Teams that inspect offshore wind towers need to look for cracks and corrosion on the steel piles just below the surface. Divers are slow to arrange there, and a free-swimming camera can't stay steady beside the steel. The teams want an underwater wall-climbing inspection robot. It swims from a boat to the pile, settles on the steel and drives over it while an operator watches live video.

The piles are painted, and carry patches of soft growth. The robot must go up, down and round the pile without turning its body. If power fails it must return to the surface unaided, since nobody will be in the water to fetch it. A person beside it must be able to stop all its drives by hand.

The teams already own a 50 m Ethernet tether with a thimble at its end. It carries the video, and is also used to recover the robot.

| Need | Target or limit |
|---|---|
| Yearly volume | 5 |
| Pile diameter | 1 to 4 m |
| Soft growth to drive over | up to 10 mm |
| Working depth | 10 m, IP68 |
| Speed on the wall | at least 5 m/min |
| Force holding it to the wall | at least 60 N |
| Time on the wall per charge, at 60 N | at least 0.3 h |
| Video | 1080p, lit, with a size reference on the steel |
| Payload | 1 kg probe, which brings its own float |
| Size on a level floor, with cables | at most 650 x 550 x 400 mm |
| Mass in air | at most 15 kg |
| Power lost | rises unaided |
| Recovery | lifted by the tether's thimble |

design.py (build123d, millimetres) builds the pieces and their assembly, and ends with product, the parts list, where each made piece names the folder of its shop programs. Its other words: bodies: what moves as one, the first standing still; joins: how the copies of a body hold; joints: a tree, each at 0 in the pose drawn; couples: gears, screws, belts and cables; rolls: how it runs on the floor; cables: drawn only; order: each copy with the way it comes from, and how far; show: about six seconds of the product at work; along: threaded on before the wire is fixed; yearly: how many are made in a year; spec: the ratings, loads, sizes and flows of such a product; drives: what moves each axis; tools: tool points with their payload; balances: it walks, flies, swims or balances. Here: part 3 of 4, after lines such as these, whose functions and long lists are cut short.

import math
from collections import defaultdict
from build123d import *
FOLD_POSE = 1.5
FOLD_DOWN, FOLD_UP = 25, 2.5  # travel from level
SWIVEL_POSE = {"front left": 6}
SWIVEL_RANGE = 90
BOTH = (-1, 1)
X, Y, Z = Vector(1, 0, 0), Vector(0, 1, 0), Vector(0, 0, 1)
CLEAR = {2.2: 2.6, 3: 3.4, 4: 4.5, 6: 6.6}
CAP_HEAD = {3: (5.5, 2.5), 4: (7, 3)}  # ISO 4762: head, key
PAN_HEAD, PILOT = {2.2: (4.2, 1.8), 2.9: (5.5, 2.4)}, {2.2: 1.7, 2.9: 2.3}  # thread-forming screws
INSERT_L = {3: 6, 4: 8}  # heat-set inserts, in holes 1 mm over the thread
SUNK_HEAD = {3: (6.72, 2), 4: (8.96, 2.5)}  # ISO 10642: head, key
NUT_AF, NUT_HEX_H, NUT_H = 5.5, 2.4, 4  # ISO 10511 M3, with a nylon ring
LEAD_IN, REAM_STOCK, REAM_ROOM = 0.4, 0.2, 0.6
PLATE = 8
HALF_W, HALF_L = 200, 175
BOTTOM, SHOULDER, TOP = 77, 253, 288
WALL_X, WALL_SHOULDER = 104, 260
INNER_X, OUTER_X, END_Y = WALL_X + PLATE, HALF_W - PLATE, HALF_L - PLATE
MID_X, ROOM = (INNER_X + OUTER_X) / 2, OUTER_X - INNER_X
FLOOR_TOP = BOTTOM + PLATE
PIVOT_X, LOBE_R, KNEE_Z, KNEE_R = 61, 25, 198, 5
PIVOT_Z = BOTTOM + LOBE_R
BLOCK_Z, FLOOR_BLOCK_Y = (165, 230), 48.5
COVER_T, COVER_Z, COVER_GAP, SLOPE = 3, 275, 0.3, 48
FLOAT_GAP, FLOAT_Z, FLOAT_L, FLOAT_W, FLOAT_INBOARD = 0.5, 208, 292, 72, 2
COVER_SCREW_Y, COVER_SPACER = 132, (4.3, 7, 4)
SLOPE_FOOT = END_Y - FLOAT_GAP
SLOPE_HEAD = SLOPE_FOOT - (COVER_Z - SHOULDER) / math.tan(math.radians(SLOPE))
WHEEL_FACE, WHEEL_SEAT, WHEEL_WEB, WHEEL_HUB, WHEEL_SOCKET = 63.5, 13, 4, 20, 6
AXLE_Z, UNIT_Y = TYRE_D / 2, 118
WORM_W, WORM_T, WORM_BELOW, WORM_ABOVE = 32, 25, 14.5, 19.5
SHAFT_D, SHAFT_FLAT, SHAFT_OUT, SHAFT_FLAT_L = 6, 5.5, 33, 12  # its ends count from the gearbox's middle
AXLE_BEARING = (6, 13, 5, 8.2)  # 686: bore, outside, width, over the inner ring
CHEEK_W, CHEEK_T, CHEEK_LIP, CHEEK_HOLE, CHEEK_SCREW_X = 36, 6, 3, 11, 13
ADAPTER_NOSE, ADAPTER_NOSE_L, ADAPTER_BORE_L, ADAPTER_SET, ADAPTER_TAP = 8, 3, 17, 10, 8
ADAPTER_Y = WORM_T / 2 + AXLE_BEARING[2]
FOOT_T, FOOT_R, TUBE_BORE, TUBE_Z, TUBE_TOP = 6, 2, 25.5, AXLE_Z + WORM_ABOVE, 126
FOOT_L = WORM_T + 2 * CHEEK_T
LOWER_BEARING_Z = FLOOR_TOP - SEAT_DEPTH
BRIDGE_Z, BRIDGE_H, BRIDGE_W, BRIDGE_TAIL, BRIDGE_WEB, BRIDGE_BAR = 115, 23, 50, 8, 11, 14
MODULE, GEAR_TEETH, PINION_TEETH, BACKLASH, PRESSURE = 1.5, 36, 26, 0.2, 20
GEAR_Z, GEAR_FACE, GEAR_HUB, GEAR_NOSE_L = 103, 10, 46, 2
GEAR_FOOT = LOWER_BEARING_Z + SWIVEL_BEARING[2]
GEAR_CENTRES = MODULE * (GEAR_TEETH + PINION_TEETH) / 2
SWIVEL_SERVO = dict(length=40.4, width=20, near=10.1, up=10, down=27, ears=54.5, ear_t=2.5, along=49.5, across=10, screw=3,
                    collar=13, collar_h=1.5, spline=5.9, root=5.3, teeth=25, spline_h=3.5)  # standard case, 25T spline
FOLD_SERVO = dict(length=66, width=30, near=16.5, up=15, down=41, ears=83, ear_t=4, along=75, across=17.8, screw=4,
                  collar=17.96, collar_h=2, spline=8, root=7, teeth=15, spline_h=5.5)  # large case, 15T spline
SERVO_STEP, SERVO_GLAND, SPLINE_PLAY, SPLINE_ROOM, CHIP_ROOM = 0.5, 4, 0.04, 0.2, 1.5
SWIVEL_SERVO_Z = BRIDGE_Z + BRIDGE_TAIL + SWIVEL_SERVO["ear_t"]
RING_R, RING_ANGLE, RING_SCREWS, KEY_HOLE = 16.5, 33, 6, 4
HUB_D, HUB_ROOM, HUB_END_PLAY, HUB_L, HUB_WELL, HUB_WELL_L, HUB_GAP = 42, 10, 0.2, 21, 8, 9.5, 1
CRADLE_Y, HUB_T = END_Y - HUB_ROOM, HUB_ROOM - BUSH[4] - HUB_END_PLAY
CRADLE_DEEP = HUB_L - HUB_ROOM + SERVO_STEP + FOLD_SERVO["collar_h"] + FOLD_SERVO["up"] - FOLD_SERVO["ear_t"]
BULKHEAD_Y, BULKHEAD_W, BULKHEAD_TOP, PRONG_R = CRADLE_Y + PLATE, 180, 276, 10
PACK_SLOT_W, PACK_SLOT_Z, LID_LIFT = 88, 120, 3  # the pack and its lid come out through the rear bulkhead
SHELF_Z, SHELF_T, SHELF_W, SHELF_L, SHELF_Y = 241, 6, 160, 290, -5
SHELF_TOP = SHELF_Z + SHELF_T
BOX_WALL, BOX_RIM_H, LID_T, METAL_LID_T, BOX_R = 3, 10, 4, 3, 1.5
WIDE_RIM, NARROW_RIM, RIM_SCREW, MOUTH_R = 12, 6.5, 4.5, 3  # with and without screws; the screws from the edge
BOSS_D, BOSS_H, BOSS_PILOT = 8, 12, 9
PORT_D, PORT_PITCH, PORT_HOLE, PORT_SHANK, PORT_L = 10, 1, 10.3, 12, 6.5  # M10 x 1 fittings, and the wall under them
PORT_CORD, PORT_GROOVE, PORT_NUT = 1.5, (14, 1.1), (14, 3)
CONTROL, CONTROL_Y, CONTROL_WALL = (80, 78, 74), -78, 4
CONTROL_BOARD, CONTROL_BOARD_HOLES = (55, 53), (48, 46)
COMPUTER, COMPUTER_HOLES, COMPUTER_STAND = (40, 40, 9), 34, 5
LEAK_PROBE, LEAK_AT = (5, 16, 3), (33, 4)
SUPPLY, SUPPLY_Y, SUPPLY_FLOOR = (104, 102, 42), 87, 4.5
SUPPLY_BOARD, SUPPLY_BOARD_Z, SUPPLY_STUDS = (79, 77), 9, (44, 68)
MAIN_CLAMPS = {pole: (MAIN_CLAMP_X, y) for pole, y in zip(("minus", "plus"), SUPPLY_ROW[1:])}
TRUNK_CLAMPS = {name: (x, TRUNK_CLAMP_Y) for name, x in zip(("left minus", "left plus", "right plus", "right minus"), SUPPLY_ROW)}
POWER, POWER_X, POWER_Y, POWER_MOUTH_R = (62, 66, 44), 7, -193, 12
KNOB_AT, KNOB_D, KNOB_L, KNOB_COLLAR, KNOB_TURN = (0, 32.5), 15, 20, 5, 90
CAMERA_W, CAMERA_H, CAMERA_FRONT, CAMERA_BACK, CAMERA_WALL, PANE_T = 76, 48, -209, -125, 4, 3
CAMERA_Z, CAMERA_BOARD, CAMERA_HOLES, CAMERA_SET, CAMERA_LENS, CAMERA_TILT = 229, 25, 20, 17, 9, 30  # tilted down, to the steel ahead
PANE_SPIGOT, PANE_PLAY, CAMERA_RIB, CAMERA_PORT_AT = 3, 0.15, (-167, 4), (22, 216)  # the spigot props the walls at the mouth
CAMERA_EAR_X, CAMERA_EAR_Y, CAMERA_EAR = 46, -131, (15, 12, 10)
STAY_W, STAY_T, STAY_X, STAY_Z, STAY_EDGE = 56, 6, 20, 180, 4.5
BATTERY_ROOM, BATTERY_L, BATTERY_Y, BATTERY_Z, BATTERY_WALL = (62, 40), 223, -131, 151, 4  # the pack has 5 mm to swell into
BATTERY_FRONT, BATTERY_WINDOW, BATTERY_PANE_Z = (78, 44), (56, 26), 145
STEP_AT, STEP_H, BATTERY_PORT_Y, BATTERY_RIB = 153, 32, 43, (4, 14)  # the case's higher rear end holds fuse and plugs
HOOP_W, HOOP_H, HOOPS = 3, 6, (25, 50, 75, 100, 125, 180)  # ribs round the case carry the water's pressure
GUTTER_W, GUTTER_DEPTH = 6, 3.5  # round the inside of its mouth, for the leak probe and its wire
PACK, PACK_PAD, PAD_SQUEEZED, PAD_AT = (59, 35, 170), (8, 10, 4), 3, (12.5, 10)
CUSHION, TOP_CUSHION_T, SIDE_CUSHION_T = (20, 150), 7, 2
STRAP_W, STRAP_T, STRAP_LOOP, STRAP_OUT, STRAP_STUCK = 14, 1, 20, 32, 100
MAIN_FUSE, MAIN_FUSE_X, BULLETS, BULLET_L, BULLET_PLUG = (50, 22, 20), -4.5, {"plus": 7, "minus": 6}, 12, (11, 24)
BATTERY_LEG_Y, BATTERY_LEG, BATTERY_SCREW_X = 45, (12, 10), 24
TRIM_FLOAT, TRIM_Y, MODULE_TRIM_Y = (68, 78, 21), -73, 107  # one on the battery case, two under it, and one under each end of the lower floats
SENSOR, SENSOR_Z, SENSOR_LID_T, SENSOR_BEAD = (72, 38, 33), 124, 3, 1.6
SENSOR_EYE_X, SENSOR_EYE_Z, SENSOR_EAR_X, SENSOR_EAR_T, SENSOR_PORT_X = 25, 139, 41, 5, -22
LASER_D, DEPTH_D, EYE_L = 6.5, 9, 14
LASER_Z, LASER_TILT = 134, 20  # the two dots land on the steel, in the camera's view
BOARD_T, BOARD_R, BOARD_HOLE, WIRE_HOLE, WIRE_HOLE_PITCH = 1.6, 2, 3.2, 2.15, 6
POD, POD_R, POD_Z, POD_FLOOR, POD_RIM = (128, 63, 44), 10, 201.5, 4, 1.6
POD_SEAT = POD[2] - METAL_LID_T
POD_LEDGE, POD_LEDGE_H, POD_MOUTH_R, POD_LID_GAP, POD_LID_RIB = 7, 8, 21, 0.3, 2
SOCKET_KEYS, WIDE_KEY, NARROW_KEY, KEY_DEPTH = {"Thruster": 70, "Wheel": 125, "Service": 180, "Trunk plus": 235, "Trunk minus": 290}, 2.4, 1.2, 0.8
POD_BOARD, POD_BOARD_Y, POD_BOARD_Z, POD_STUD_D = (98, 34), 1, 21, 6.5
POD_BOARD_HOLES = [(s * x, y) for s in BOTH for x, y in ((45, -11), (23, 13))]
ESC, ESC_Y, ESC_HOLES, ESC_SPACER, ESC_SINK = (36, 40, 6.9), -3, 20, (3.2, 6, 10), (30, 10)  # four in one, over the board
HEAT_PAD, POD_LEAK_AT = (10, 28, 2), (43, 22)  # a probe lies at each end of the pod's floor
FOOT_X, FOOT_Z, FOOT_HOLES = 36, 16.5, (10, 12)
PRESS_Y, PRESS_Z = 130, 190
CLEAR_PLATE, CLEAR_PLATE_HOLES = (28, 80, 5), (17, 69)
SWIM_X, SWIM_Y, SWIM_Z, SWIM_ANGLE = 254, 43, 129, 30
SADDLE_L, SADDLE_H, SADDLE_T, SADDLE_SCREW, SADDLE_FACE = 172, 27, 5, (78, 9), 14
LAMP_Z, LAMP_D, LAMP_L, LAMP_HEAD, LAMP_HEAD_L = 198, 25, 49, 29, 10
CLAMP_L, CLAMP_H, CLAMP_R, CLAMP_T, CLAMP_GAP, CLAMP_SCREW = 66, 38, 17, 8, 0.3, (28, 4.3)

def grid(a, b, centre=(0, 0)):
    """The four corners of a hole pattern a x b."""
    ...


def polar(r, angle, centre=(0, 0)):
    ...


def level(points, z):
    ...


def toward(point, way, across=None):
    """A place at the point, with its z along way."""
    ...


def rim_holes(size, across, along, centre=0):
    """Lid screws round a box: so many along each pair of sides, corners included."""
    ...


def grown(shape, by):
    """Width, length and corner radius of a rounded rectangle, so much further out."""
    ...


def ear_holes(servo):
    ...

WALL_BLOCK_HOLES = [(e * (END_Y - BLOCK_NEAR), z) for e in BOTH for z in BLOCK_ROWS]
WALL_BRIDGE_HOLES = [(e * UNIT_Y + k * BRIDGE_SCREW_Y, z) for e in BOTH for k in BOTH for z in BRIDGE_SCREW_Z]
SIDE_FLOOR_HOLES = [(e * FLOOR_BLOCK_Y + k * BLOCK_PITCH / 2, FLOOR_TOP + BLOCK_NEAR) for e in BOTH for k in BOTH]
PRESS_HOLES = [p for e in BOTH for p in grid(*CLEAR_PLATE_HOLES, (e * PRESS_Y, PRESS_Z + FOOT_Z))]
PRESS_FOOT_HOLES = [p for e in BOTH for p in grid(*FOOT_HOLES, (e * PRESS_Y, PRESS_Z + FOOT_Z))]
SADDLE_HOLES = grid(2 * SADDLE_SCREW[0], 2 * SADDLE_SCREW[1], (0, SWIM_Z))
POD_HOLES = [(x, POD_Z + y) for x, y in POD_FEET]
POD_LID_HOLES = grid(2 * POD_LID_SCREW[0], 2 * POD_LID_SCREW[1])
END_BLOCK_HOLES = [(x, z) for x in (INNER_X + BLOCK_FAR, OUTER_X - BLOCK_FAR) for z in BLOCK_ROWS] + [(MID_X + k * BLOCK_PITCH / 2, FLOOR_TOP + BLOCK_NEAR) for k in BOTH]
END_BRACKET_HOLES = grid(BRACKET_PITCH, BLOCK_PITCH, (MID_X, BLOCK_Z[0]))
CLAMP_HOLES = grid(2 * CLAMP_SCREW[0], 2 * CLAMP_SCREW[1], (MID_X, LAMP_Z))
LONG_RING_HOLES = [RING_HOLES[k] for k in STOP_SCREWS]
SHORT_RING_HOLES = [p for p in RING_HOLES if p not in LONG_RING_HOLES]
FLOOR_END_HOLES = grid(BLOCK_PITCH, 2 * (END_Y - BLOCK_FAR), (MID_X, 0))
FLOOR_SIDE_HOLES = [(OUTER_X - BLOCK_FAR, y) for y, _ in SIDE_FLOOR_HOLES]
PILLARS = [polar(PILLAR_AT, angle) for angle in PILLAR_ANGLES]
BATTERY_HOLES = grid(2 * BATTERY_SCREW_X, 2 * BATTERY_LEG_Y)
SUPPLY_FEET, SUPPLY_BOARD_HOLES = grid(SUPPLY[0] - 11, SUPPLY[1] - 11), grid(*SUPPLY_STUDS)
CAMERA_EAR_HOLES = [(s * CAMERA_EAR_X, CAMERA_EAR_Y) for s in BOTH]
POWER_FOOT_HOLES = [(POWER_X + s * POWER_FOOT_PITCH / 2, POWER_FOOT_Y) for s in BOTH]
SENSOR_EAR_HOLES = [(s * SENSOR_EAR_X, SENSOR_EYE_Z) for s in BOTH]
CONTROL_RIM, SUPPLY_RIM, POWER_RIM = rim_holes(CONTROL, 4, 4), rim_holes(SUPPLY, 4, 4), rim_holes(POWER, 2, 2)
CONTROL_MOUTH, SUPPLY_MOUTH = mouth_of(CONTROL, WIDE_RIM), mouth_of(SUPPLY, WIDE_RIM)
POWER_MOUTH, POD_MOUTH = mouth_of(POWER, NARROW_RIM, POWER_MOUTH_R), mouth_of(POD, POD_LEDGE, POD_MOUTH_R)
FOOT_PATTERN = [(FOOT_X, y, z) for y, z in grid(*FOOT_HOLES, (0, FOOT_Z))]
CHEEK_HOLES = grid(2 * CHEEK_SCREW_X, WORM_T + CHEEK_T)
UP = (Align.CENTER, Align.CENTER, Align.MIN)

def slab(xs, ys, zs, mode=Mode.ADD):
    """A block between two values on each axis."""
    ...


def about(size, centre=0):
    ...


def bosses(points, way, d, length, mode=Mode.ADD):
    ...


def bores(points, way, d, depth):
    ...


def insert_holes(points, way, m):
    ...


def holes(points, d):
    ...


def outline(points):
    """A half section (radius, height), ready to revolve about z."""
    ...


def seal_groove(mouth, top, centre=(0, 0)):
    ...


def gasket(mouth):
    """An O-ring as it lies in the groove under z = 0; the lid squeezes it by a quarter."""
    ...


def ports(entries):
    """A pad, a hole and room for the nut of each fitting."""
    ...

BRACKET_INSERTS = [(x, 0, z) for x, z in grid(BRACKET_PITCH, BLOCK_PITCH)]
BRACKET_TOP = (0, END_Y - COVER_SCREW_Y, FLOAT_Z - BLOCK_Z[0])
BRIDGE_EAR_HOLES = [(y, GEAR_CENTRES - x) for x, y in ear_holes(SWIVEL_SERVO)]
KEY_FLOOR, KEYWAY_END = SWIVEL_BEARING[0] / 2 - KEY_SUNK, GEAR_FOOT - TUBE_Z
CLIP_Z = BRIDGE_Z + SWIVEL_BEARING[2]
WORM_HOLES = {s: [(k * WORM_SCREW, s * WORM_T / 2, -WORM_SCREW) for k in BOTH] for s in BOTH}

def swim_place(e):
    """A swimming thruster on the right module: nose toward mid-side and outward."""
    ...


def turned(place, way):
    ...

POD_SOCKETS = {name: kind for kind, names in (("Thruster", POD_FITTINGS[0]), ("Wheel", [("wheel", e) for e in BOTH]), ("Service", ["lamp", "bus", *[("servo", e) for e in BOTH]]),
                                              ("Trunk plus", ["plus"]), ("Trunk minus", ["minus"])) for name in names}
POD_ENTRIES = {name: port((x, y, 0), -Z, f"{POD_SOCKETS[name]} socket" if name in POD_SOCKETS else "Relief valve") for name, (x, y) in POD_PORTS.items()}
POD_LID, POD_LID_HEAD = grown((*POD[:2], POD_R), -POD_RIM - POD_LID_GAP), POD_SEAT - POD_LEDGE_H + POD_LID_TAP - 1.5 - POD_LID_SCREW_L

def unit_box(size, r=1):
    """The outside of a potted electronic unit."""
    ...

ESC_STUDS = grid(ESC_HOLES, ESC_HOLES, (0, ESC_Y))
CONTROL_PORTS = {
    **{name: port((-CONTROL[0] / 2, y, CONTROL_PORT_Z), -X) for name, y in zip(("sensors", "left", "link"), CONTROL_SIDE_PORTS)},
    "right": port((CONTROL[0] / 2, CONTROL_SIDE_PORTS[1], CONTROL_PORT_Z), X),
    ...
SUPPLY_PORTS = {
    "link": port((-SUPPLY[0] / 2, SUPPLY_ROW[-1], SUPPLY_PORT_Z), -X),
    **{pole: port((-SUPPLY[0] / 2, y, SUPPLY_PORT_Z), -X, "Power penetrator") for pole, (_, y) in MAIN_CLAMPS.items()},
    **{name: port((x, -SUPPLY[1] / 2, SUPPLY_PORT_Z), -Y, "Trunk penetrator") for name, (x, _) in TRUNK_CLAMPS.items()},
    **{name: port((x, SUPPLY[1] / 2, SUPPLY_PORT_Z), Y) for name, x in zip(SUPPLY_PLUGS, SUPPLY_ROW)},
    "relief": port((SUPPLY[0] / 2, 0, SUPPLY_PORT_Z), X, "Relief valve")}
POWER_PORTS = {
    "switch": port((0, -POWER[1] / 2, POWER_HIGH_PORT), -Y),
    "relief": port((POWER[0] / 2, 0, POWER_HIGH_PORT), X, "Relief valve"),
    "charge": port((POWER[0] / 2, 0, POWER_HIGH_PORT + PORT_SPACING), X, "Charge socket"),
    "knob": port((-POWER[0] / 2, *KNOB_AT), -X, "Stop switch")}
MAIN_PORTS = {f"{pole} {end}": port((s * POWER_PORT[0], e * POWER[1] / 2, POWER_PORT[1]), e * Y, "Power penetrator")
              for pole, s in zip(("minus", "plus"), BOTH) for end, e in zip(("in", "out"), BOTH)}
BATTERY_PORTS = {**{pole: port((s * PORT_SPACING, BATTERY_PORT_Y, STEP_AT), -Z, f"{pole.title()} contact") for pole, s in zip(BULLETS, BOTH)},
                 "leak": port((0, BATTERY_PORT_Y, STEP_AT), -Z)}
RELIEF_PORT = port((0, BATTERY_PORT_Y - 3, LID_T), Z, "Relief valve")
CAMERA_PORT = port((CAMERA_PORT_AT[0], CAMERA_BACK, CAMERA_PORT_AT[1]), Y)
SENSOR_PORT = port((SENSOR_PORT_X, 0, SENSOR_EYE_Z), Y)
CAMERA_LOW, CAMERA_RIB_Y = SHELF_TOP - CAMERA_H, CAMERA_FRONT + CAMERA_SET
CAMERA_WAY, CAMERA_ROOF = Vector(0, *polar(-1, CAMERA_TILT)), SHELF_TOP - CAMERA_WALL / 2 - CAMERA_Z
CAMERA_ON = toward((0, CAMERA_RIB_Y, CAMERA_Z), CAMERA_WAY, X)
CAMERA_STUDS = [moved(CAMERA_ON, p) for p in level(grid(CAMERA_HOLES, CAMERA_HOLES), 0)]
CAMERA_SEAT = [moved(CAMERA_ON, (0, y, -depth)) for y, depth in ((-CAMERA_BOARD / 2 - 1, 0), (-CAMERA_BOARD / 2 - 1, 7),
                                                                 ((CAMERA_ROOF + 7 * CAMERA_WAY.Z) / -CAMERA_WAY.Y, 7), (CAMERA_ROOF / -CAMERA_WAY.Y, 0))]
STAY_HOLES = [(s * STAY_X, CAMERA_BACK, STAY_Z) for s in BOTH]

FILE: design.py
def make_camera_housing():
    wall, ear_w, ear_l, ear_t = CAMERA_WALL, *CAMERA_EAR
    with BuildPart() as housing:
        slab(about(CAMERA_W), (CAMERA_FRONT, CAMERA_BACK), (CAMERA_LOW, SHELF_TOP))
        slab(about(CAMERA_W - 2 * wall), (CAMERA_FRONT, CAMERA_BACK - wall), (CAMERA_LOW + wall, SHELF_TOP - wall), Mode.SUBTRACT)
        with BuildSketch(Plane.YZ):  # the camera's tilted seat hangs from the roof
            Polygon(*[(p.Y, p.Z) for p in CAMERA_SEAT], align=None)
        extrude(amount=CAMERA_BOARD / 2 + 1, both=True)
        bores([(0, CAMERA_RIB_Y, CAMERA_Z)], -CAMERA_WAY, 14, 8)
        with BuildSketch(Plane.XZ.offset(-CAMERA_RIB[0])):
            with Locations((0, SHELF_TOP - CAMERA_H / 2)):
                Rectangle(CAMERA_W, CAMERA_H)
                RectangleRounded(CAMERA_W - 2 * (wall + CAMERA_RIB[1]), CAMERA_H - 2 * (wall + CAMERA_RIB[1]), MOUTH_R, mode=Mode.SUBTRACT)
        extrude(amount=CAMERA_RIB[1] / 2, both=True)
        bores(CAMERA_STUDS, -CAMERA_WAY, PILOT[2.2], 8)
        slab(about(CAMERA_W + 2 * ear_w), about(ear_l, CAMERA_EAR_Y), (SHELF_Z - ear_t, SHELF_Z))
        slab(about(CAMERA_W - 2 * wall), (CAMERA_EAR_Y - ear_l / 2, CAMERA_BACK - wall), (SHELF_Z - ear_t, SHELF_Z), Mode.SUBTRACT)
        insert_holes(level(CAMERA_EAR_HOLES, SHELF_Z), -Z, 4)
        bosses(level(POWER_FOOT_HOLES, SHELF_TOP), -Z, BOSS_D, BOSS_H + 1)
        bores(level(POWER_FOOT_HOLES, SHELF_TOP), -Z, PILOT[2.9], BOSS_PILOT + 1)
        slab(about(STAY_W), (CAMERA_BACK - STAY_T, CAMERA_BACK), (STAY_Z - STAY_EDGE, CAMERA_LOW))
        bores(STAY_HOLES, -Y, CLEAR[3], STAY_T)
        ports([CAMERA_PORT])
    return housing.part


def make_camera_pane():
    with BuildPart() as pane:
        with BuildSketch():
            Rectangle(CAMERA_W, CAMERA_H)
        extrude(amount=PANE_T)
        with BuildSketch():
            RectangleRounded(CAMERA_W - 2 * (CAMERA_WALL + PANE_PLAY), CAMERA_H - 2 * (CAMERA_WALL + PANE_PLAY), 1)
        extrude(amount=-PANE_SPIGOT)
    return pane.part


def make_board_camera():
    with BuildPart() as camera:
        with BuildSketch():
            RectangleRounded(CAMERA_BOARD, CAMERA_BOARD, 1)
            holes(grid(CAMERA_HOLES, CAMERA_HOLES), CLEAR[2.2])
        extrude(amount=BOARD_T)
        slab(about(11), about(11), (BOARD_T, 4))
        bosses([(0, 0, 4)], Z, 9, CAMERA_LENS - 4)
        bores([(0, 0, CAMERA_LENS)], -Z, 5, 1)
    return camera.part


BATTERY_FEET = [(x, BOTTOM - BATTERY_Z, y - BATTERY_Y) for x, y in BATTERY_HOLES]
BATTERY_MOUTH, BATTERY_MOUTH_AT = (BATTERY_ROOM[0], BATTERY_ROOM[1] + STEP_H, MOUTH_R), (0, STEP_H / 2)
BATTERY_FLANGE = (BATTERY_MOUTH[0] + 2 * WIDE_RIM, BATTERY_MOUTH[1] + 2 * WIDE_RIM, BOX_R)
BATTERY_RIM = rim_holes(BATTERY_FLANGE, 4, 4, BATTERY_MOUTH_AT[1])
PACK_FLOOR, PACK_END, PANE_Y = -BATTERY_ROOM[1] / 2, BATTERY_WALL + PACK[2], BATTERY_PANE_Z - BATTERY_Z
PLUG_ROOM, PACK_PADS = BATTERY_L - PACK_END, [(s * PAD_AT[0], PAD_AT[1]) for s in BOTH]
GUTTER_Z = BATTERY_L - BOX_RIM_H - GUTTER_W / 2


def make_battery_case():  # z points to the rear, where it opens
    low, high, stay, gutter = ((*BATTERY_ROOM, MOUTH_R), (0, 0)), (BATTERY_MOUTH, BATTERY_MOUTH_AT), CAMERA_BACK - BATTERY_Y, GUTTER_Z - GUTTER_W / 2

    def section(shape, centre, by, z):
        with BuildSketch(Plane.XY.offset(z)) as face:
            with Locations(centre):
                RectangleRounded(*grown(shape, by))
        return face.sketch

    with BuildPart() as case:
        for shape, by, start in ((low, BATTERY_WALL, 0), (high, BATTERY_WALL, STEP_AT), (high, BATTERY_WALL + GUTTER_DEPTH, gutter - BATTERY_WALL),
                                 ((BATTERY_FLANGE, BATTERY_MOUTH_AT), 0, BATTERY_L - BOX_RIM_H)):
            extrude(section(*shape, by, start), amount=BATTERY_L - start)
        for z in HOOPS:
            extrude(section(*(low if z < STEP_AT else high), BATTERY_WALL + HOOP_H, z), amount=HOOP_W / 2, both=True)
        slab(about(BATTERY_FRONT[0]), about(BATTERY_FRONT[1], PANE_Y), (0, BATTERY_WALL))
        for x, y, z in BATTERY_FEET:
            slab(about(BATTERY_LEG[0], x), (y, PACK_FLOOR), about(BATTERY_LEG[1], z))
        slab(about(STAY_W), (-PACK_FLOOR, STAY_Z + STAY_EDGE - BATTERY_Z), (stay, stay + 8))
        for shape, start in ((low, BATTERY_WALL), (high, STEP_AT + PORT_L)):
            extrude(section(*shape, 0, start), amount=BATTERY_L - start, mode=Mode.SUBTRACT)
        with Locations(Location((0, -PACK_FLOOR, STEP_AT + PORT_L), (45, 0, 0))):  # a lead-in for the pack's cushions
            Box(BATTERY_ROOM[0] - 2 * MOUTH_R, BATTERY_WALL, BATTERY_WALL, mode=Mode.SUBTRACT)
        extrude(section(*high, GUTTER_DEPTH, gutter), amount=GUTTER_W, mode=Mode.SUBTRACT)
        slab(about(BATTERY_WINDOW[0]), about(BATTERY_WINDOW[1], PANE_Y), (0, BATTERY_WALL), Mode.SUBTRACT)
        seal_groove(BATTERY_MOUTH, BATTERY_L, BATTERY_MOUTH_AT)
        ports(BATTERY_PORTS.values())
        insert_holes(level(BATTERY_RIM, BATTERY_L), -Z, 3)
        insert_holes(BATTERY_FEET, Y, 4)
        bores([(x, z - BATTERY_Z, stay) for x, _, z in STAY_HOLES], Z, PILOT[2.9], 8)
    return case.part


def make_battery_pane():
    with BuildPart() as pane:
        with BuildSketch():
            Rectangle(*BATTERY_FRONT)
        extrude(amount=PANE_T)
    return pane.part


def make_battery_lid():  # no lead passes it; its posts hold the pack forward; its rib stiffens it, and is the grip
    with BuildPart() as lid:
        with BuildSketch():
            with Locations(BATTERY_MOUTH_AT):
                RectangleRounded(*BATTERY_FLANGE)
            holes(BATTERY_RIM, CLEAR[3])
        extrude(amount=LID_T)
        slab(about(BATTERY_ROOM[0] + 6), about(BATTERY_RIB[0], BATTERY_MOUTH_AT[1]), (LID_T, LID_T + BATTERY_RIB[1]))
        for x, y in PACK_PADS:
            slab(about(PACK_PAD[0], x), about(PACK_PAD[1], y), (0, PAD_SQUEEZED - PLUG_ROOM))
        ports([RELIEF_PORT])
    return lid.part


def make_battery_gasket():
    return gasket(BATTERY_MOUTH)


def make_battery_pack():
    return unit_box(PACK, 3)


def make_pull_strap():  # y = 0 lies on the pack's top, z = 0 at its end
    r = STRAP_LOOP / 2
    with BuildPart() as strap:
        with BuildSketch(Plane.YZ):
            with Locations((0, STRAP_OUT)):
                Rectangle(STRAP_T, STRAP_OUT + STRAP_STUCK, align=(Align.MIN, Align.MAX))
            with Locations((STRAP_T - r, STRAP_OUT)):
                Circle(r)
                Circle(r - STRAP_T, mode=Mode.SUBTRACT)
        extrude(amount=STRAP_W / 2, both=True)
    return strap.part


def make_battery_pad():  # drawn free; the lid squeezes it by a quarter
    return unit_box(PACK_PAD)


def make_top_cushion():  # drawn free; two of them hold the pack down over most of its top, and give as it swells
    return unit_box((*CUSHION, TOP_CUSHION_T))


def make_side_cushion():  # drawn free; the case squeezes it by a quarter
    return unit_box((*CUSHION, SIDE_CUSHION_T))

def make_trim_float():  # cut down in the tank until the robot just floats in sea water
    with BuildPart() as foam:
        Box(*TRIM_FLOAT, align=UP)
    return foam.part


LASER_WAY = Vector(0, *polar(-1, LASER_TILT))
SENSOR_EYES = {s: Vector(s * SENSOR_EYE_X, -SENSOR[1], LASER_Z if s else SENSOR_EYE_Z) for s in (-1, 0, 1)}  # a laser on each side of the depth sensor


def make_sensor_box():  # y = 0 lies on the bulkhead; it opens downward
    w, d, h = SENSOR
    with BuildPart() as box:
        slab(about(w), (-d, 0), (SENSOR_Z, SENSOR_Z + h))
        with BuildSketch(Plane.XZ):
            with Locations((0, SENSOR_EYE_Z)):
                SlotCenterToCenter(2 * SENSOR_EAR_X, 10)
            holes(SENSOR_EAR_HOLES, CLEAR[3])
        extrude(amount=SENSOR_EAR_T)
        slab(about(w - 2 * BOX_WALL), (BOX_WALL - d, -BOX_WALL), (SENSOR_Z, SENSOR_Z + h - BOX_WALL), Mode.SUBTRACT)
        for s, eye, way in ((-1, LASER_D, -LASER_WAY), (0, DEPTH_D, Y), (1, LASER_D, -LASER_WAY)):
            bosses([SENSOR_EYES[s]], way, eye + 5, EYE_L - 4)
            bores([SENSOR_EYES[s] - way * EYE_L], way, eye + 0.3, 2 * EYE_L)
        ports([SENSOR_PORT])
    return box.part


def make_sensor_lid():
    with BuildPart() as lid:
        Box(*SENSOR[:2], SENSOR_LID_T, align=UP)
        slab(about(SENSOR[0] - 2 * BOX_WALL - 0.6), about(SENSOR[1] - 2 * BOX_WALL - 0.6), (SENSOR_LID_T, SENSOR_LID_T + 2))
        with BuildSketch(Plane.XY.offset(SENSOR_LID_T)):  # the bead of sealant along its seam, drawn as part of it
            RectangleRounded(SENSOR[0] + SENSOR_BEAD, SENSOR[1] + SENSOR_BEAD, SENSOR_BEAD / 2)
            split(bisect_by=Plane.XZ.offset(-SENSOR[1] / 2), keep=Keep.TOP)
        extrude(amount=-SENSOR_BEAD)
    return lid.part


def sensor_eye(d, mouth):
    with BuildPart() as eye:
        bosses([(0, 0, 0.5)], -Z, d, EYE_L)
        chamfer(eye.edges().filter_by(GeomType.CIRCLE), LEAD_IN)
        bores([(0, 0, 0.5)], -Z, mouth, 2)
    return eye.part


def make_scale_laser():
    return sensor_eye(LASER_D, 3)


def make_depth_sensor():
    return sensor_eye(DEPTH_D, 3)


# ---------------------------------------------------------------- fasteners
def key_socket(af, top):
    with BuildSketch(Plane.XY.offset(top)) as socket:
        RegularPolygon(af / 2, 6, major_radius=False)
    return socket.sketch


def make_cap_screw(m, length):
    head, key = CAP_HEAD[m]
    with BuildPart() as screw:
        revolve(outline([(0, -length), (0.39 * m, -length), (m / 2, 0.12 * m - length), (m / 2, 0), (head / 2, 0), (head / 2, 0.9 * m), (0.45 * head, m), (0, m)]), Axis.Z)
        extrude(key_socket(key, m), amount=-0.55 * m, mode=Mode.SUBTRACT)
    return screw.part


def make_sunk_screw(m, length):
    head, key = SUNK_HEAD[m]
    with BuildPart() as screw:
        revolve(outline([(0, -length), (0.4 * m, -length), (m / 2, 0.1 * m - length), (m / 2, (m - head) / 2), (head / 2, 0), (0, 0)]), Axis.Z)
        extrude(key_socket(key, 0), amount=-0.43 * m, mode=Mode.SUBTRACT)
    return screw.part


def make_set_screw(m, length):
    with BuildPart() as screw:
        revolve(outline([(0, -length), (0.39 * m, -length), (m / 2, 0.12 * m - length), (m / 2, 0), (0, 0)]), Axis.Z)
        extrude(key_socket(m / 2, 0), amount=-m / 2, mode=Mode.SUBTRACT)
    return screw.part


def make_forming_screw(d, length):
    head, height = PAN_HEAD[d]
    with BuildPart() as screw:
        revolve(outline([(0, -length), (0.2 * d, -length), (d / 2, 0.6 * d - length), (d / 2, 0), (head / 2, 0), (head / 2, height / 2), (0.3 * head, height), (0, height)]), Axis.Z)
        for sizes in ((d, 0.2 * d), (0.2 * d, d)):
            slab(about(sizes[0]), about(sizes[1]), (0.4 * height, height), Mode.SUBTRACT)
    return screw.part


def make_nut():
    with BuildPart() as nut:
        extrude(key_socket(NUT_AF, 0), amount=NUT_HEX_H)
        with Locations((0, 0, NUT_HEX_H)):
            Cone(2.6, 2.2, NUT_H - NUT_HEX_H, align=UP)
        bores([(0, 0, 0)], Z, 3, NUT_H)
    return nut.part


def make_insert(m):
    with BuildPart() as insert:
        bosses([(0, 0, 0)], -Z, m + 1, INSERT_L[m])
        bores([(0, 0, 0)], -Z, m, INSERT_L[m])
    return insert.part


# ---------------------------------------------------------------- where everything goes, and in which order
places, bodies, joins, joints, couples, drives, wheels = defaultdict(list), {"frame": []}, [], [], [], [], []
PIVOT_HEIGHT = AXLE_Z + (PIVOT_Z - AXLE_Z) * math.cos(math.radians(FOLD_POSE)) - (MID_X - PIVOT_X) * math.sin(math.radians(FOLD_POSE))
CENTRE = Pos(0, 0, PIVOT_HEIGHT - PIVOT_Z)
SIDES = {"right": Rot(0, 0, 0), "left": Rot(0, 0, 180)}
MODULES = {side: turn * Pos(PIVOT_X, 0, PIVOT_HEIGHT) * Rot(0, -FOLD_POSE, 0) * Pos(-PIVOT_X, 0, -PIVOT_Z) for side, turn in SIDES.items()}
FRONT = {"right": -1, "left": 1}  # which end of each module faces the front
FLIP = Rot(180, 0, 0)
CONTROL_AT, SUPPLY_AT = CENTRE * Pos(0, CONTROL_Y, SHELF_TOP), CENTRE * Pos(0, SUPPLY_Y, SHELF_TOP)
POWER_AT = CENTRE * toward((POWER_X, POWER_Y, SHELF_TOP + METAL_LID_T + POWER[2]), -Z, X)
BATTERY_AT = CENTRE * toward((0, BATTERY_Y, BATTERY_Z), Y, -X)
SENSOR_AT = CENTRE * Pos(0, -BULKHEAD_Y, 0)
POD_ON_MODULE = toward((HALF_W, 0, POD_Z), X, Y)


def xyz(vector):
    return [round(v, 4) for v in vector]


def corner(side, e):
    return f"{'front' if e == FRONT[side] else 'rear'} {side}"


def fit(piece, body, *where):
    """Places copies of a piece on a body, and gives their names."""
    names = [f"{piece}-{len(places[piece]) + k + 1}" for k in range(len(where))]
    places[piece] += where
    bodies.setdefault(body, []).extend(names)
    return names


def put(names, place=None, way=None, travel=60):
    return {"put": names} if place is None else {"put": names, "from": xyz(turned(place, way)), "travel": travel}


def group(name, steps, place, way, travel):
    """Steps that are built aside, and then go in as one."""
    return [{"group": name, "steps": steps}, put(["@" + name], place, way, travel)]


def screws(piece, body, place, points, way, travel=25):
    """Screws whose heads face that way."""
    return put(fit(piece, body, *[place * toward(p, way) for p in points]), place, way, travel)


def joined(step, host, how):
    joins.extend([name, host[0], how] for name in step["put"])
    return step


def inserts(m, body, host, place, points, way):
    return joined(screws(f"Insert M{m}", body, place, points, way, 12), host, "press")  # melted in with a hot tip


def hinge(name, on, moves, place, axis, **more):
    joints.append({"name": name, "type": "hinge", "on": on, "moves": moves, "at": xyz(place.position), "axis": xyz(turned(place, axis)), **more})


def bearing(kind, still, moving, place, way, pressed_into=()):
    """Rings that aren't pressed are a push fit, shut in between shoulders."""
    outer, inner = fit(f"{kind} bearing outer", still, place), fit(f"{kind} bearing inner", moving, place)
    joins.extend([outer[0], host, "press"] for host in pressed_into)
    return put(outer + inner, place, way, 15)


def press_place(e):
    return toward((HALF_W + CLEAR_PLATE[2] + FOOT_X, e * PRESS_Y, PRESS_Z), Z, -X)


def thruster(name, body, place, hand):
    fixed = [fit(f"Thruster {part}", body, place)[0] for part in ("duct", "base", "stator", "nose", "screws")]
    rotor = fit(f"{hand} hand propeller", f"{name} propeller", place)
    hinge(f"{name} propeller", body, f"{name} propeller", place, Z)
    drives.append({"joint": f"{name} propeller", "by": [fixed[2], rotor[0]], "rated": 0.15, "peak": 0.25, "speed": 27000})
    return fixed + rotor


def wheel_unit(name, place):
    """Gear motor, cheeks, tube and two driven wheels; place is the middle of the axle, which lies along y."""
    body, axle, joint = f"{name} swivel", f"{name} axle", f"{name} wheels"
    motor, shaft = fit("Wheel motor", body, place), fit("Wheel motor shaft", axle, place)
    steps = [put(motor + shaft)]
    for s in BOTH:
        at = place * toward((0, s * FOOT_L / 2, 0), -s * Y, s * X)
        cheek = [put(fit("Wheel cheek", body, at)), bearing("Axle", body, axle, at * Pos(0, 0, CHEEK_T - AXLE_BEARING[2]), Z)]
        steps += group(f"{name} cheek {s}", cheek, place, s * Y, 30)
        steps.append(screws("Screw M3x10", body, place, [Vector(p) + s * Y * CHEEK_T for p in WORM_HOLES[s]], s * Y))
    steps += [put(fit("Swivel tube", body, place * Pos(0, 0, WORM_ABOVE)), place, Z, 75), screws("Screw M3x12", body, place, level(CHEEK_HOLES, WORM_ABOVE + FOOT_T), Z)]
    for s in BOTH:
        end = place * toward((0, 0, 0), s * Y, X)
        face = end * Pos(0, 0, WHEEL_FACE)
        rim, tyre = fit("Wheel rim", axle, face), fit("Tyre", axle, face)
        steps += [put(fit("Hex adapter", axle, end * Pos(0, 0, ADAPTER_Y) * Rot(0, 0, -90)), end, Z, 25),
                  screws("Set screw M3x4", axle, end, [(SHAFT_FLAT - SHAFT_D / 2 + 4, 0, ADAPTER_Y + ADAPTER_SET)], X, 10),
                  put(rim + tyre, face, Z, 30), screws("Screw M4x10", axle, face, [(0, 0, WHEEL_WEB - WHEEL_SEAT)], Z),
                  joined(put(fit("Hub cap", axle, face), face, Z, 15), rim, "snap")]
        wheels.append([joint, *tyre])
    hinge(joint, body, axle, place, Y if turned(place, Y).Y > 0 else -Y)
    drives.append({"joint": joint, "by": motor + shaft, "rated": 0.8, "peak": 2, "speed": 150})
    return steps


def swivel(name, module, base, floor):
    """The steps for bearings, gears, bridge and servo, and those for the wheel unit; base stands on the swivel's axis, with y toward the module's middle."""
    body, pose, ratio = f"{name} swivel", SWIVEL_POSE.get(name, 0), -GEAR_TEETH / PINION_TEETH
    turn, s = base * Rot(0, 0, pose), SWIVEL_SERVO
    lower_step = bearing("Swivel", module, body, base * Pos(0, 0, LOWER_BEARING_Z), Z, floor)
    gear, key = fit("Swivel gear", body, turn * Pos(0, 0, GEAR_FOOT)), fit("Swivel key", body, turn * Pos(KEY_FLOOR, 0, GEAR_FOOT))
    bridge = fit("Swivel bridge", module, base * Pos(0, 0, BRIDGE_Z))
    upper_step = bearing("Swivel", module, body, base * Pos(0, 0, BRIDGE_Z), -Z, bridge)
    at = base * Pos(0, GEAR_CENTRES, GEAR_Z) * Rot(0, 0, ratio * pose)
    servo = fit("Swivel servo", module, base * toward((0, GEAR_CENTRES, SWIVEL_SERVO_Z), -Z, -Y))
    output = fit("Swivel servo output", f"{name} pinion", at * Pos(0, 0, SWIVEL_SERVO_Z - GEAR_Z) * FLIP)
    pinion = fit("Swivel pinion", f"{name} pinion", at)
    steps = [lower_step, screws("Swivel pillar", module, base, level(PILLARS, FLOOR_TOP), Z), put(gear, base, Z, 30), put(key, base, Z, 30)]
    steps += group(f"{name} bridge", [
        put(bridge), upper_step, put(servo + output, base, Z, 30),
        screws("Screw M3x10", module, base, level(BRIDGE_EAR_HOLES, SWIVEL_SERVO_Z), Z),
        put(pinion, base, -Z, 15), screws("Screw M3x12", f"{name} pinion", at, [(0, 0, 0)], -Z)], base, Z, 40)
    hinge(f"{name} swivel", module, body, base * Pos(0, 0, GEAR_Z), Z, range=[-SWIVEL_RANGE - pose, SWIVEL_RANGE - pose])
    hinge(f"{name} pinion", module, f"{name} pinion", at, Z)
    couples.append({"follows": f"{name} pinion", "drive": f"{name} swivel", "ratio": ratio, "between": pinion + gear})
    drives.append({"joint": f"{name} swivel", "by": servo + output, "rated": 2, "peak": 5.5, "speed": 120})
    unit = group(f"{name} wheel unit", wheel_unit(name, turn * Pos(0, 0, AXLE_Z)), base, -Z, 70)
    return steps, unit + [put(fit("Swivel clip", body, turn * Pos(0, 0, CLIP_Z)), base, Z, 20)]


def block(body, place, corner_at, far, near):
    """A corner block in the corner where its two faces meet: its length runs square to both far and near."""
    return fit("Corner block", body, place * toward(corner_at, far.cross(near), far))


POD_BOARD_AT = Pos(0, POD_BOARD_Y, POD_BOARD_Z)
ESC_AT = POD_BOARD_AT * Pos(0, ESC_Y, BOARD_T + ESC_SPACER[2])
# Each leak probe lies lower than anything live in its box.
POD_PROBES = [Vector(s * POD_LEAK_AT[0], BOX_WALL - POD[1] / 2, POD_LEAK_AT[1]) for s in BOTH]
CONTROL_PROBE, SUPPLY_PROBE = Vector(*LEAK_AT, CONTROL_WALL), Vector(0, SUPPLY_MOUTH[1] / 2 + LEAK_PROBE[0], SUPPLY_FLOOR)
POWER_PROBE, BATTERY_PROBE = Vector(0, -POWER_MOUTH[1] / 2, POWER[2] - LEAK_PROBE[0] / 2 - 0.5), Vector(0, PACK_FLOOR - GUTTER_DEPTH, GUTTER_Z)


def leak_probe(body, box, place, seat, *path):
    return joined({"put": fit("Leak probe", body, place * seat), "path": [xyz(turned(place, move)) for move in path]}, box, "glue")


def side_pod(side, body, at):
    """Wired on the bench with its lid off, closed, and tried through its valve."""
    pod, on, seat = fit("Side pod", body, at), at * POD_BOARD_AT, at * Pos(0, 0, POD_SEAT)
    controller = fit("Thruster controller", body, at * ESC_AT)
    stack = [put(fit("Module board", body, on)), screws("Screw M3x18", body, on, level(ESC_STUDS, 0), -Z), screws("Controller spacer", body, on, level(ESC_STUDS, BOARD_T), Z),
             put(controller, at, Z, 15), screws("Nut M3", body, on, level(ESC_STUDS, 2 * BOARD_T + ESC_SPACER[2]), Z, 8),
             joined(put(fit("Heat pad", body, at * ESC_AT * Pos(0, 0, ESC[2])), at, Z, 5), controller, "glue")]
    probes = [leak_probe(body, pod, at, toward(point, Y, Z), Y * 2 * POD_LEDGE + Z * 5, Z * POD[2]) for point in POD_PROBES]
    return [put(pod), *entries(body, at, POD_ENTRIES, POD_MOUTH, POD[2], POD_BOARD_Z - PORT_L + 1), *probes,
            *group(f"{side} boards", stack, at, Z, 35), screws("Forming screw 2.9x9.5", body, on, level(POD_BOARD_HOLES, BOARD_T), Z, 35),
            put(fit("Pod gasket", body, seat), at, Z, 10), put(fit("Pod lid", body, seat), at, Z, 20),
            screws("Screw M3x30", body, at, level(POD_LID_HOLES, POD_LID_HEAD), -Z, 45)]


def pod_plugs(side):
    """Screwed home through the inner wall's window, with a slotted socket wrench over the lead."""
    body, at = f"{side} module", MODULES[side] * POD_ON_MODULE
    return [screws(f"{kind} plug", body, at, [POD_ENTRIES[name][0] for name in POD_SOCKETS if POD_SOCKETS[name] == kind], -Z, 12) for kind in SOCKET_KEYS]


def end_assembly(name, body, at, e, lamp):
    steps = [put(fit("Front plate" if lamp else "Rear plate", body, at * toward((0, e * (END_Y + PLATE / 2) + PLATE / 2, 0), -Y, X)))]
    if lamp:
        on = at * toward((MID_X, e * HALF_L, LAMP_Z), e * Y, -e * X)
        steps.append(put([fit(f"Lamp {part}", body, on)[0] for part in ("body", "lens", "reflector", "emitter", "screws")], on, Z, 25))
        steps += [put(fit("Lamp clamp", body, on * Rot(0, 0, turn)), on, way, 25) for turn, way in ((0, Y), (180, -Y))]
        steps += [screws("Screw M3x22", body, at, [(x, e * (HALF_L + CLAMP_T), z) for x, z in CLAMP_HOLES], e * Y),
                  screws("Nut M3", body, at, [(x, e * END_Y, z) for x, z in CLAMP_HOLES], -e * Y, 8)]
    on = at * toward((MID_X, e * END_Y, BLOCK_Z[0]), Z, -e * X)
    bracket = fit("Float bracket", body, on)
    steps += group(f"{name} float bracket", [put(bracket), inserts(3, body, bracket, on, BRACKET_INSERTS, -Y), inserts(4, body, bracket, on, [BRACKET_TOP], Z)], on, Y, 20)
    steps.append(screws("Screw M3x14", body, at, [(x, e * HALF_L, z) for x, z in END_BRACKET_HOLES], e * Y))
    return steps


def side_module(side):
    at, body = MODULES[side], f"{side} module"
    hinge(f"{side} fold", "frame", body, at * Pos(PIVOT_X, 0, PIVOT_Z), Y, range=[FOLD_POSE - FOLD_UP, FOLD_POSE + FOLD_DOWN], lifted=True)
    on_wall = lambda x, points: [(x, y, z) for y, z in points]
    hands = dict(zip(BOTH, ("Right", "Left")))

    floor = fit("Module floor", body, at * Pos(0, 0, BOTTOM))
    blocks = [block(body, at, (MID_X, e * END_Y, FLOOR_TOP), -e * Y, Z)[0] for e in BOTH]
    steps = [put(floor), put(blocks, at, Z, 20), screws("Screw M4x16", body, at, level(FLOOR_END_HOLES, BOTTOM), -Z)]
    swivels = [swivel(corner(side, e), body, at * toward((MID_X, e * UNIT_Y, 0), Z, -e * X), floor) for e in BOTH]
    steps += [step for drive, _ in swivels for step in drive]

    def wall(piece, screw, face, inward):
        plate = fit(piece, body, at * toward((face, 0, 0), -inward * X, -inward * Y))
        blocks = [block(body, at, (face, e * END_Y, z), inward * X, -e * Y)[0] for e in BOTH for z in BLOCK_Z]
        return [put(plate), put(blocks, at, inward * X, 20), screws(screw, body, at, on_wall(face - inward * PLATE, WALL_BLOCK_HOLES), -inward * X)]

    outer = wall("Side plate", "Screw M4x16", OUTER_X, -1)
    outer += [put([block(body, at, (OUTER_X, e * FLOOR_BLOCK_Y, FLOOR_TOP), -X, Z)[0] for e in BOTH], at, -X, 20), screws("Screw M4x16", body, at, on_wall(HALF_W, SIDE_FLOOR_HOLES), X)]
    outer += [put(fit("Thruster plate", body, *[at * toward((HALF_W, e * PRESS_Y, PRESS_Z + FOOT_Z), X, Y) for e in BOTH]), at, X, 20),
              screws("Screw M3x18", body, at, on_wall(HALF_W + CLEAR_PLATE[2], PRESS_HOLES), X), screws("Nut M3", body, at, on_wall(OUTER_X, PRESS_HOLES), -X, 8),
              *[put(thruster(f"{corner(side, e)} press", body, at * press_place(e), hands[e]), at, X, 30) for e in BOTH],
              screws("Screw M3x18", body, at, on_wall(OUTER_X, PRESS_FOOT_HOLES), -X)]
    outer += [put(fit("Thruster saddle", body, at * Pos(HALF_W, 0, SWIM_Z)), at, X, 20),
              screws("Screw M3x18", body, at, on_wall(HALF_W + SADDLE_T, SADDLE_HOLES), X), screws("Nut M3", body, at, on_wall(OUTER_X, SADDLE_HOLES), -X, 8)]
    for e in BOTH:
        on = at * swim_place(e)
        outer += [put(thruster(f"{corner(side, e)} swim", body, on, hands[e]), on, -X, 20), screws("Screw M3x10", body, on, [Vector(p) + X * SADDLE_T for p in FOOT_PATTERN], X, 40)]
    outer += group(f"{side} pod", side_pod(side, body, at * POD_ON_MODULE), at, X, 60)
    outer.append(screws("Forming screw 2.9x16", body, at, on_wall(OUTER_X, POD_HOLES), -X))
    steps += group(f"{side} side plate", outer, at, X, 40)
    steps.append(screws("Screw M4x16", body, at, level(FLOOR_SIDE_HOLES, BOTTOM), -Z))
    steps += [step for _, unit in swivels for step in unit]
    steps.append(screws("Screw M4x16", body, at, on_wall(HALF_W, WALL_BRIDGE_HOLES), X))  # only now, with the tubes through both bearings
    steps += group(f"{side} inner wall", wall("Inner wall", "Sunk screw M4x16", INNER_X, 1), at, -X, 40)
    steps.append(screws("Sunk screw M4x16", body, at, on_wall(WALL_X, WALL_BRIDGE_HOLES), -X))
    for e in BOTH:
        steps += group(f"{corner(side, e)} end", end_assembly(corner(side, e), body, at, e, e == FRONT[side]), at, e * Y, 70)
        steps.append(screws("Screw M4x16", body, at, [(x, e * HALF_L, z) for x, z in END_BLOCK_HOLES], e * Y))

    steps += pod_plugs(side)
    lower = fit("Lower float", body, at * Pos(MID_X, 0, FLOAT_Z))
    trim = fit("Trim float", body, *[at * toward((MID_X - FLOAT_INBOARD - FLOAT_W / 2, e * MODULE_TRIM_Y, FLOAT_Z - TRIM_FLOAT[0] / 2), X, Z) for e in BOTH])
    steps += group(f"{side} lower float", [put(lower), joined(put(trim, at, -Z, 10), lower, "glue")], at, Z, 160)
    foam = fit("Upper float", body, at * Pos(MID_X, 0, SHOULDER))
    steps += [put(foam, at, Z, 45), put(fit("Top cover", body, at * Pos(MID_X, 0, COVER_Z)), at, Z, 20),
              screws("Cover spacer", body, at, [(MID_X, FRONT[side] * COVER_SCREW_Y, COVER_Z + COVER_T)], Z, 15),
              screws("Screw M4x80", body, at, [(MID_X, e * COVER_SCREW_Y, COVER_Z + COVER_T + COVER_SPACER[2] * (e == FRONT[side])) for e in BOTH], Z, 85)]
    for e in BOTH:
        on = at * Pos(MID_X, e * (SLOPE_FOOT + SLOPE_HEAD) / 2, (SHOULDER + COVER_Z) / 2) * Rot(-e * SLOPE, 0, 0)
        steps.append(joined(put(fit("Slope cover", body, on), on, Z, 20), foam, "glue"))
    steps = group(f"{side} module", steps, at, X, 150)
    for e in BOTH:
        for piece, ring in (("Fold dowel", LONG_RING_HOLES), ("Screw M4x20", LONG_RING_HOLES), ("Screw M4x16", SHORT_RING_HOLES)):
            steps.append(screws(piece, body, at, [(x, e * HALF_L, z) for x, z in ring], e * Y))
    return steps


def fold_drives(end, turn):
    """The cradle at one end, with the bush, servo and hub of each module."""
    at, s = CENTRE * turn * toward((0, -CRADLE_Y, 0), -Y, X), FOLD_SERVO
    cradle = fit("Fold cradle", "frame", at)
    steps = [put(cradle), joined(put(fit("Fold bush", "frame", *[at * Pos(k * PIVOT_X, PIVOT_Z, 0) for k in BOTH]), at, Z, 15), cradle, "press")]
    for side, module in MODULES.items():
        e, body = FRONT[side] * (1 if end == "front" else -1), f"{side} module"
        hub_at = module * toward((PIVOT_X, e * END_Y, PIVOT_Z), -e * Y, Vector(*polar(1, RING_ANGLE)).rotate(Axis.X, 90))
        servo_at = fold_servo_place(side, e)
        servo = fit("Fold servo", "frame", servo_at)
        output = fit("Fold servo output", body, hub_at * Pos(0, 0, HUB_L + s["up"] + s["collar_h"] + SERVO_STEP) * FLIP)
        steps += [put(servo + output, at, -Z, 30), screws("Screw M4x12", "frame", servo_at, level(ear_holes(s), 0), -Z, 50),
                  put(fit("Fold hub", body, hub_at), at, Z, 25), screws("Screw M4x12", body, hub_at, [(0, 0, HUB_WELL_L)], -Z)]
        if end == "front":  # the ratings are those of the front and the rear servo together
            drives.append({"joint": f"{side} fold", "by": servo + output, "rated": 10, "peak": 29.4, "speed": 30})
    return group(f"{end} fold drives", steps, CENTRE, Z, 50)


def fold_servo_place(side, e):
    return CENTRE * SIDES[side] * toward((PIVOT_X, e * (CRADLE_Y - CRADLE_DEEP - FOLD_SERVO["ear_t"]), PIVOT_Z), e * Y, X)


def entries(body, place, ports, mouth=None, height=0, nut_travel=6):
    """O-ring and fitting from outside, nut from inside, through the mouth at that height. A lead's contacts are clicked into their plug once they are through."""
    steps = []
    for point, way, piece in ports.values():
        at = place * toward(point, way)
        parts = fit(piece, body, at) + (fit("Stop knob", "stop knob", at) if piece == "Stop switch" else [])
        ring, nut = fit("Entry ring", body, at * Pos(0, 0, PORT_GROOVE[1] / 2)), fit("Entry nut", body, at * Pos(0, 0, -PORT_L) * FLIP)
        steps += [put(ring, at, Z, 5), put(parts, at, Z, PORT_SHANK + BULLET_L), put(nut, at, -Z, nut_travel)]
        if mouth:
            room = [(size - PORT_NUT[0]) / 2 - 2 for size in mouth[:2]]
            aside = [0 if along else max(-most, min(most, v)) - v for v, along, most in zip(point, way, room)]
            steps[-1] = {"put": nut, "path": [xyz(turned(place, move)) for move in (-way * nut_travel, Vector(*aside), Z * height) if move.length]}
    return steps


def closed(name, top, rim, lid_t, lid_parts=()):
    """O-ring, lid and countersunk screws of a box."""
    lid = fit(f"{name} lid", "frame", top)
    lid_steps = group(f"{name.lower()} lid", [put(lid), *lid_parts], top, Z, 30) if lid_parts else [put(lid, top, Z, 20)]
    return [put(fit(f"{name} gasket", "frame", top), top, Z, 10), *lid_steps, screws("Sunk screw M3x10", "frame", top, level(rim, lid_t), Z)]


def control_box():
    at = CONTROL_AT
    box = fit("Control box", "frame", at)
    return [put(box), inserts(3, "frame", box, at, level(CONTROL_RIM, CONTROL[2]), Z),
            leak_probe("frame", box, at, Pos(CONTROL_PROBE), Z * BOSS_H, -X * 2 * WIDE_RIM, Z * CONTROL[2]),
            put(fit("Controller board", "frame", at * Pos(0, 0, BOSS_H)), at, Z, 70),
            screws("Forming screw 2.9x9.5", "frame", at, level(grid(*CONTROL_BOARD_HOLES), BOSS_H + BOARD_T), Z, 75)]


def supply_box():
    """The board goes into the empty box; the leads come later, straight through the walls into its clamps."""
    at, top = SUPPLY_AT, SUPPLY_BOARD_Z + BOARD_T
    box, laminate = fit("Supply box", "frame", at), fit("Supply board", "frame", at * Pos(0, 0, SUPPLY_BOARD_Z))
    clamps = (fit("Main clamp", "frame", *[at * Pos(*p) * Rot(0, 0, -90) for p in level(MAIN_CLAMPS.values(), top)])
              + fit("Trunk clamp", "frame", *[at * Pos(*p) for p in level(TRUNK_CLAMPS.values(), top)]))
    return [put(box), inserts(3, "frame", box, at, level(SUPPLY_RIM, SUPPLY[2]), Z), leak_probe("frame", box, at, toward(SUPPLY_PROBE, Z, Y), Z - Y * WIDE_RIM, Z * SUPPLY[2]),
            *group("supply board", [put(laminate), joined(put(clamps, at, Z, 10), laminate, "solder")], at, Z, SUPPLY[2]),
            screws("Forming screw 2.9x6.5", "frame", at, level(SUPPLY_BOARD_HOLES, top), Z, 45)]


def power_box():
    """Wired and closed on the bench; its five leads hang from it, each with the fitting for its far end."""
    at = POWER_AT
    box = fit("Power box", "frame", at)
    steps = [put(box), inserts(3, "frame", box, at, level(POWER_RIM, POWER[2]), Z), *entries("frame", at, POWER_PORTS, POWER_MOUTH, POWER[2]),
             joined(put(fit("Power switch", "frame", at * Pos(0, 0, BOX_WALL)), at, Z, 45), box, "glue"), *entries("frame", at, MAIN_PORTS, POWER_MOUTH, POWER[2]),
             leak_probe("frame", box, at, toward(POWER_PROBE, Y, Z), Y, Z * BOX_RIM_H)]
    hinge("stop knob", "frame", "stop knob", at * toward(*POWER_PORTS["knob"][:2]), Z, range=[0, KNOB_TURN], holds_by=["Stop switch-1", "Stop knob-1"])  # off, stop, run
    return steps + closed("Power", at * Pos(0, 0, POWER[2]), POWER_RIM, METAL_LID_T)


def camera():
    housing, on = fit("Camera housing", "frame", CENTRE), CENTRE * CAMERA_ON
    pane = fit("Camera pane", "frame", CENTRE * toward((0, CAMERA_FRONT, SHELF_TOP - CAMERA_H / 2), -Y, X))
    return [put(housing), inserts(4, "frame", housing, CENTRE, level(CAMERA_EAR_HOLES, SHELF_Z), Z), *entries("frame", CENTRE, {"camera": CAMERA_PORT}),
            put(fit("Board camera", "frame", on), on, Z, 15), screws("Forming screw 2.2x6.5", "frame", on, level(grid(CAMERA_HOLES, CAMERA_HOLES), BOARD_T), Z),
            joined(put(pane, CENTRE, -Y, 10), housing, "glue")]  # in a soft sealant that a knife cuts for service, as is the sensor lid

def battery_case():
    at, ribs = BATTERY_AT, BATTERY_WALL + HOOP_H - PACK_FLOOR
    case = fit("Battery case", "frame", at)
    over = fit("Trim float", "frame", CENTRE * Pos(0, TRIM_Y, BATTERY_Z + ribs))
    under = [fit("Trim float", "frame", CENTRE * Pos(0, 0, BATTERY_Z - ribs - k * TRIM_FLOAT[2])) for k in (1, 2)]
    return [put(case), inserts(3, "frame", case, at, level(BATTERY_RIM, BATTERY_L), Z), inserts(4, "frame", case, at, BATTERY_FEET, -Y),
            leak_probe("frame", case, at, toward(BATTERY_PROBE, Y, Z), Y * GUTTER_W, Z * 2 * BOX_RIM_H),
            joined(put(fit("Battery pane", "frame", at * Pos(0, PANE_Y) * FLIP), at, -Z, 10), case, "glue"), joined(put(over, at, Y, 30), case, "glue"),
            *[joined(put(foam, at, -Y, 50), host, "glue") for foam, host in zip(under, (case, under[0]))]]


FUSE_Y, BULLET_FOOT = PACK_FLOOR + 0.5 + MAIN_FUSE[1] / 2, STEP_AT + PORT_SHANK + 0.5


def battery():
    """Pack, plugs and lid go in last, through the rear bulkhead, and come out the same way."""
    at, top = BATTERY_AT, BATTERY_AT * Pos(0, 0, BATTERY_L)
    pack, lid = fit("Battery pack", "frame", at * Pos(0, PACK_FLOOR + PACK[1] / 2, BATTERY_WALL)), fit("Battery lid", "frame", top)
    middle = BATTERY_WALL + CUSHION[1] / 2 + 1
    cushions = (fit("Top cushion", "frame", *[at * toward((s * (STRAP_W + CUSHION[0] + 1) / 2, PACK_FLOOR + PACK[1], middle), Y, X) for s in BOTH])
                + fit("Side cushion", "frame", *[at * toward((s * PACK[0] / 2, PACK_FLOOR + PACK[1] / 2, middle), s * X, Y) for s in BOTH]))
    steps = group("pack", [put(pack), joined(put(fit("Main fuse", "frame", at * Pos(MAIN_FUSE_X, FUSE_Y, PACK_END)), at, Z, 10), pack, "glue"),
                           joined(put(fit("Pull strap", "frame", at * Pos(0, PACK_FLOOR + PACK[1], PACK_END)), at, Y, 25), pack, "glue"),
                           joined(put(cushions, at, Y, 10), pack, "glue")], at, Z, 310)
    for pole in BULLETS:
        point = BATTERY_PORTS[pole][0]
        steps.append(joined(screws(f"{pole.title()} plug", "frame", at, [(point.X, point.Y, BULLET_FOOT)], Z, 70), [f"{pole.title()} contact-1"], "press"))
    pads = fit("Battery pad", "frame", *[top * Pos(x, y, PAD_SQUEEZED - PLUG_ROOM) * FLIP for x, y in PACK_PADS])
    return steps + [put(fit("Battery gasket", "frame", top * Pos(*BATTERY_MOUTH_AT)), at, Z, 10),
                    {"group": "battery lid", "steps": [put(lid), joined(put(pads, at, -Z, 10), lid, "glue"), *entries("frame", top, {"relief": RELIEF_PORT})]},
                    {"put": ["@battery lid"], "path": [xyz(Y * PLUG_ROOM), xyz(Z * LID_LIFT), xyz(Y * 2 * PLUG_ROOM)]},
                    screws("Screw M3x10", "frame", top, level(BATTERY_RIM, LID_T), Z, 12)]


def wiring():
    """With the modules on, the leads are laid and their far ends go into the boxes that are still open."""
    top = CONTROL_AT * Pos(0, 0, CONTROL[2])
    under = top * Pos(0, 0, -COMPUTER_STAND) * FLIP
    computer = [put(fit("Video computer", "frame", under), top, -Z, 10), screws("Forming screw 2.2x6.5", "frame", under, level(grid(COMPUTER_HOLES, COMPUTER_HOLES), BOARD_T), Z)]
    return [*entries("frame", CONTROL_AT, CONTROL_PORTS, CONTROL_MOUTH, CONTROL[2]), *closed("Control", top, CONTROL_RIM, LID_T, computer),
            *entries("frame", SUPPLY_AT, SUPPLY_PORTS, SUPPLY_MOUTH, SUPPLY[2]), *closed("Supply", SUPPLY_AT * Pos(0, 0, SUPPLY[2]), SUPPLY_RIM, LID_T)]


def sensor_box():
    at = SENSOR_AT
    box = fit("Sensor box", "frame", at)
    return [put(box), *[joined(screws(piece, "frame", at, [SENSOR_EYES[s] for s in spots], way, 20), box, "glue")
                        for piece, spots, way in (("Scale laser", BOTH, LASER_WAY), ("Depth sensor", (0,), -Y))],
            *entries("frame", at, {"sensors": SENSOR_PORT}), joined(put(fit("Sensor lid", "frame", at * Pos(0, -SENSOR[1] / 2, SENSOR_Z - SENSOR_LID_T)), at, -Z, 10), box, "glue")]
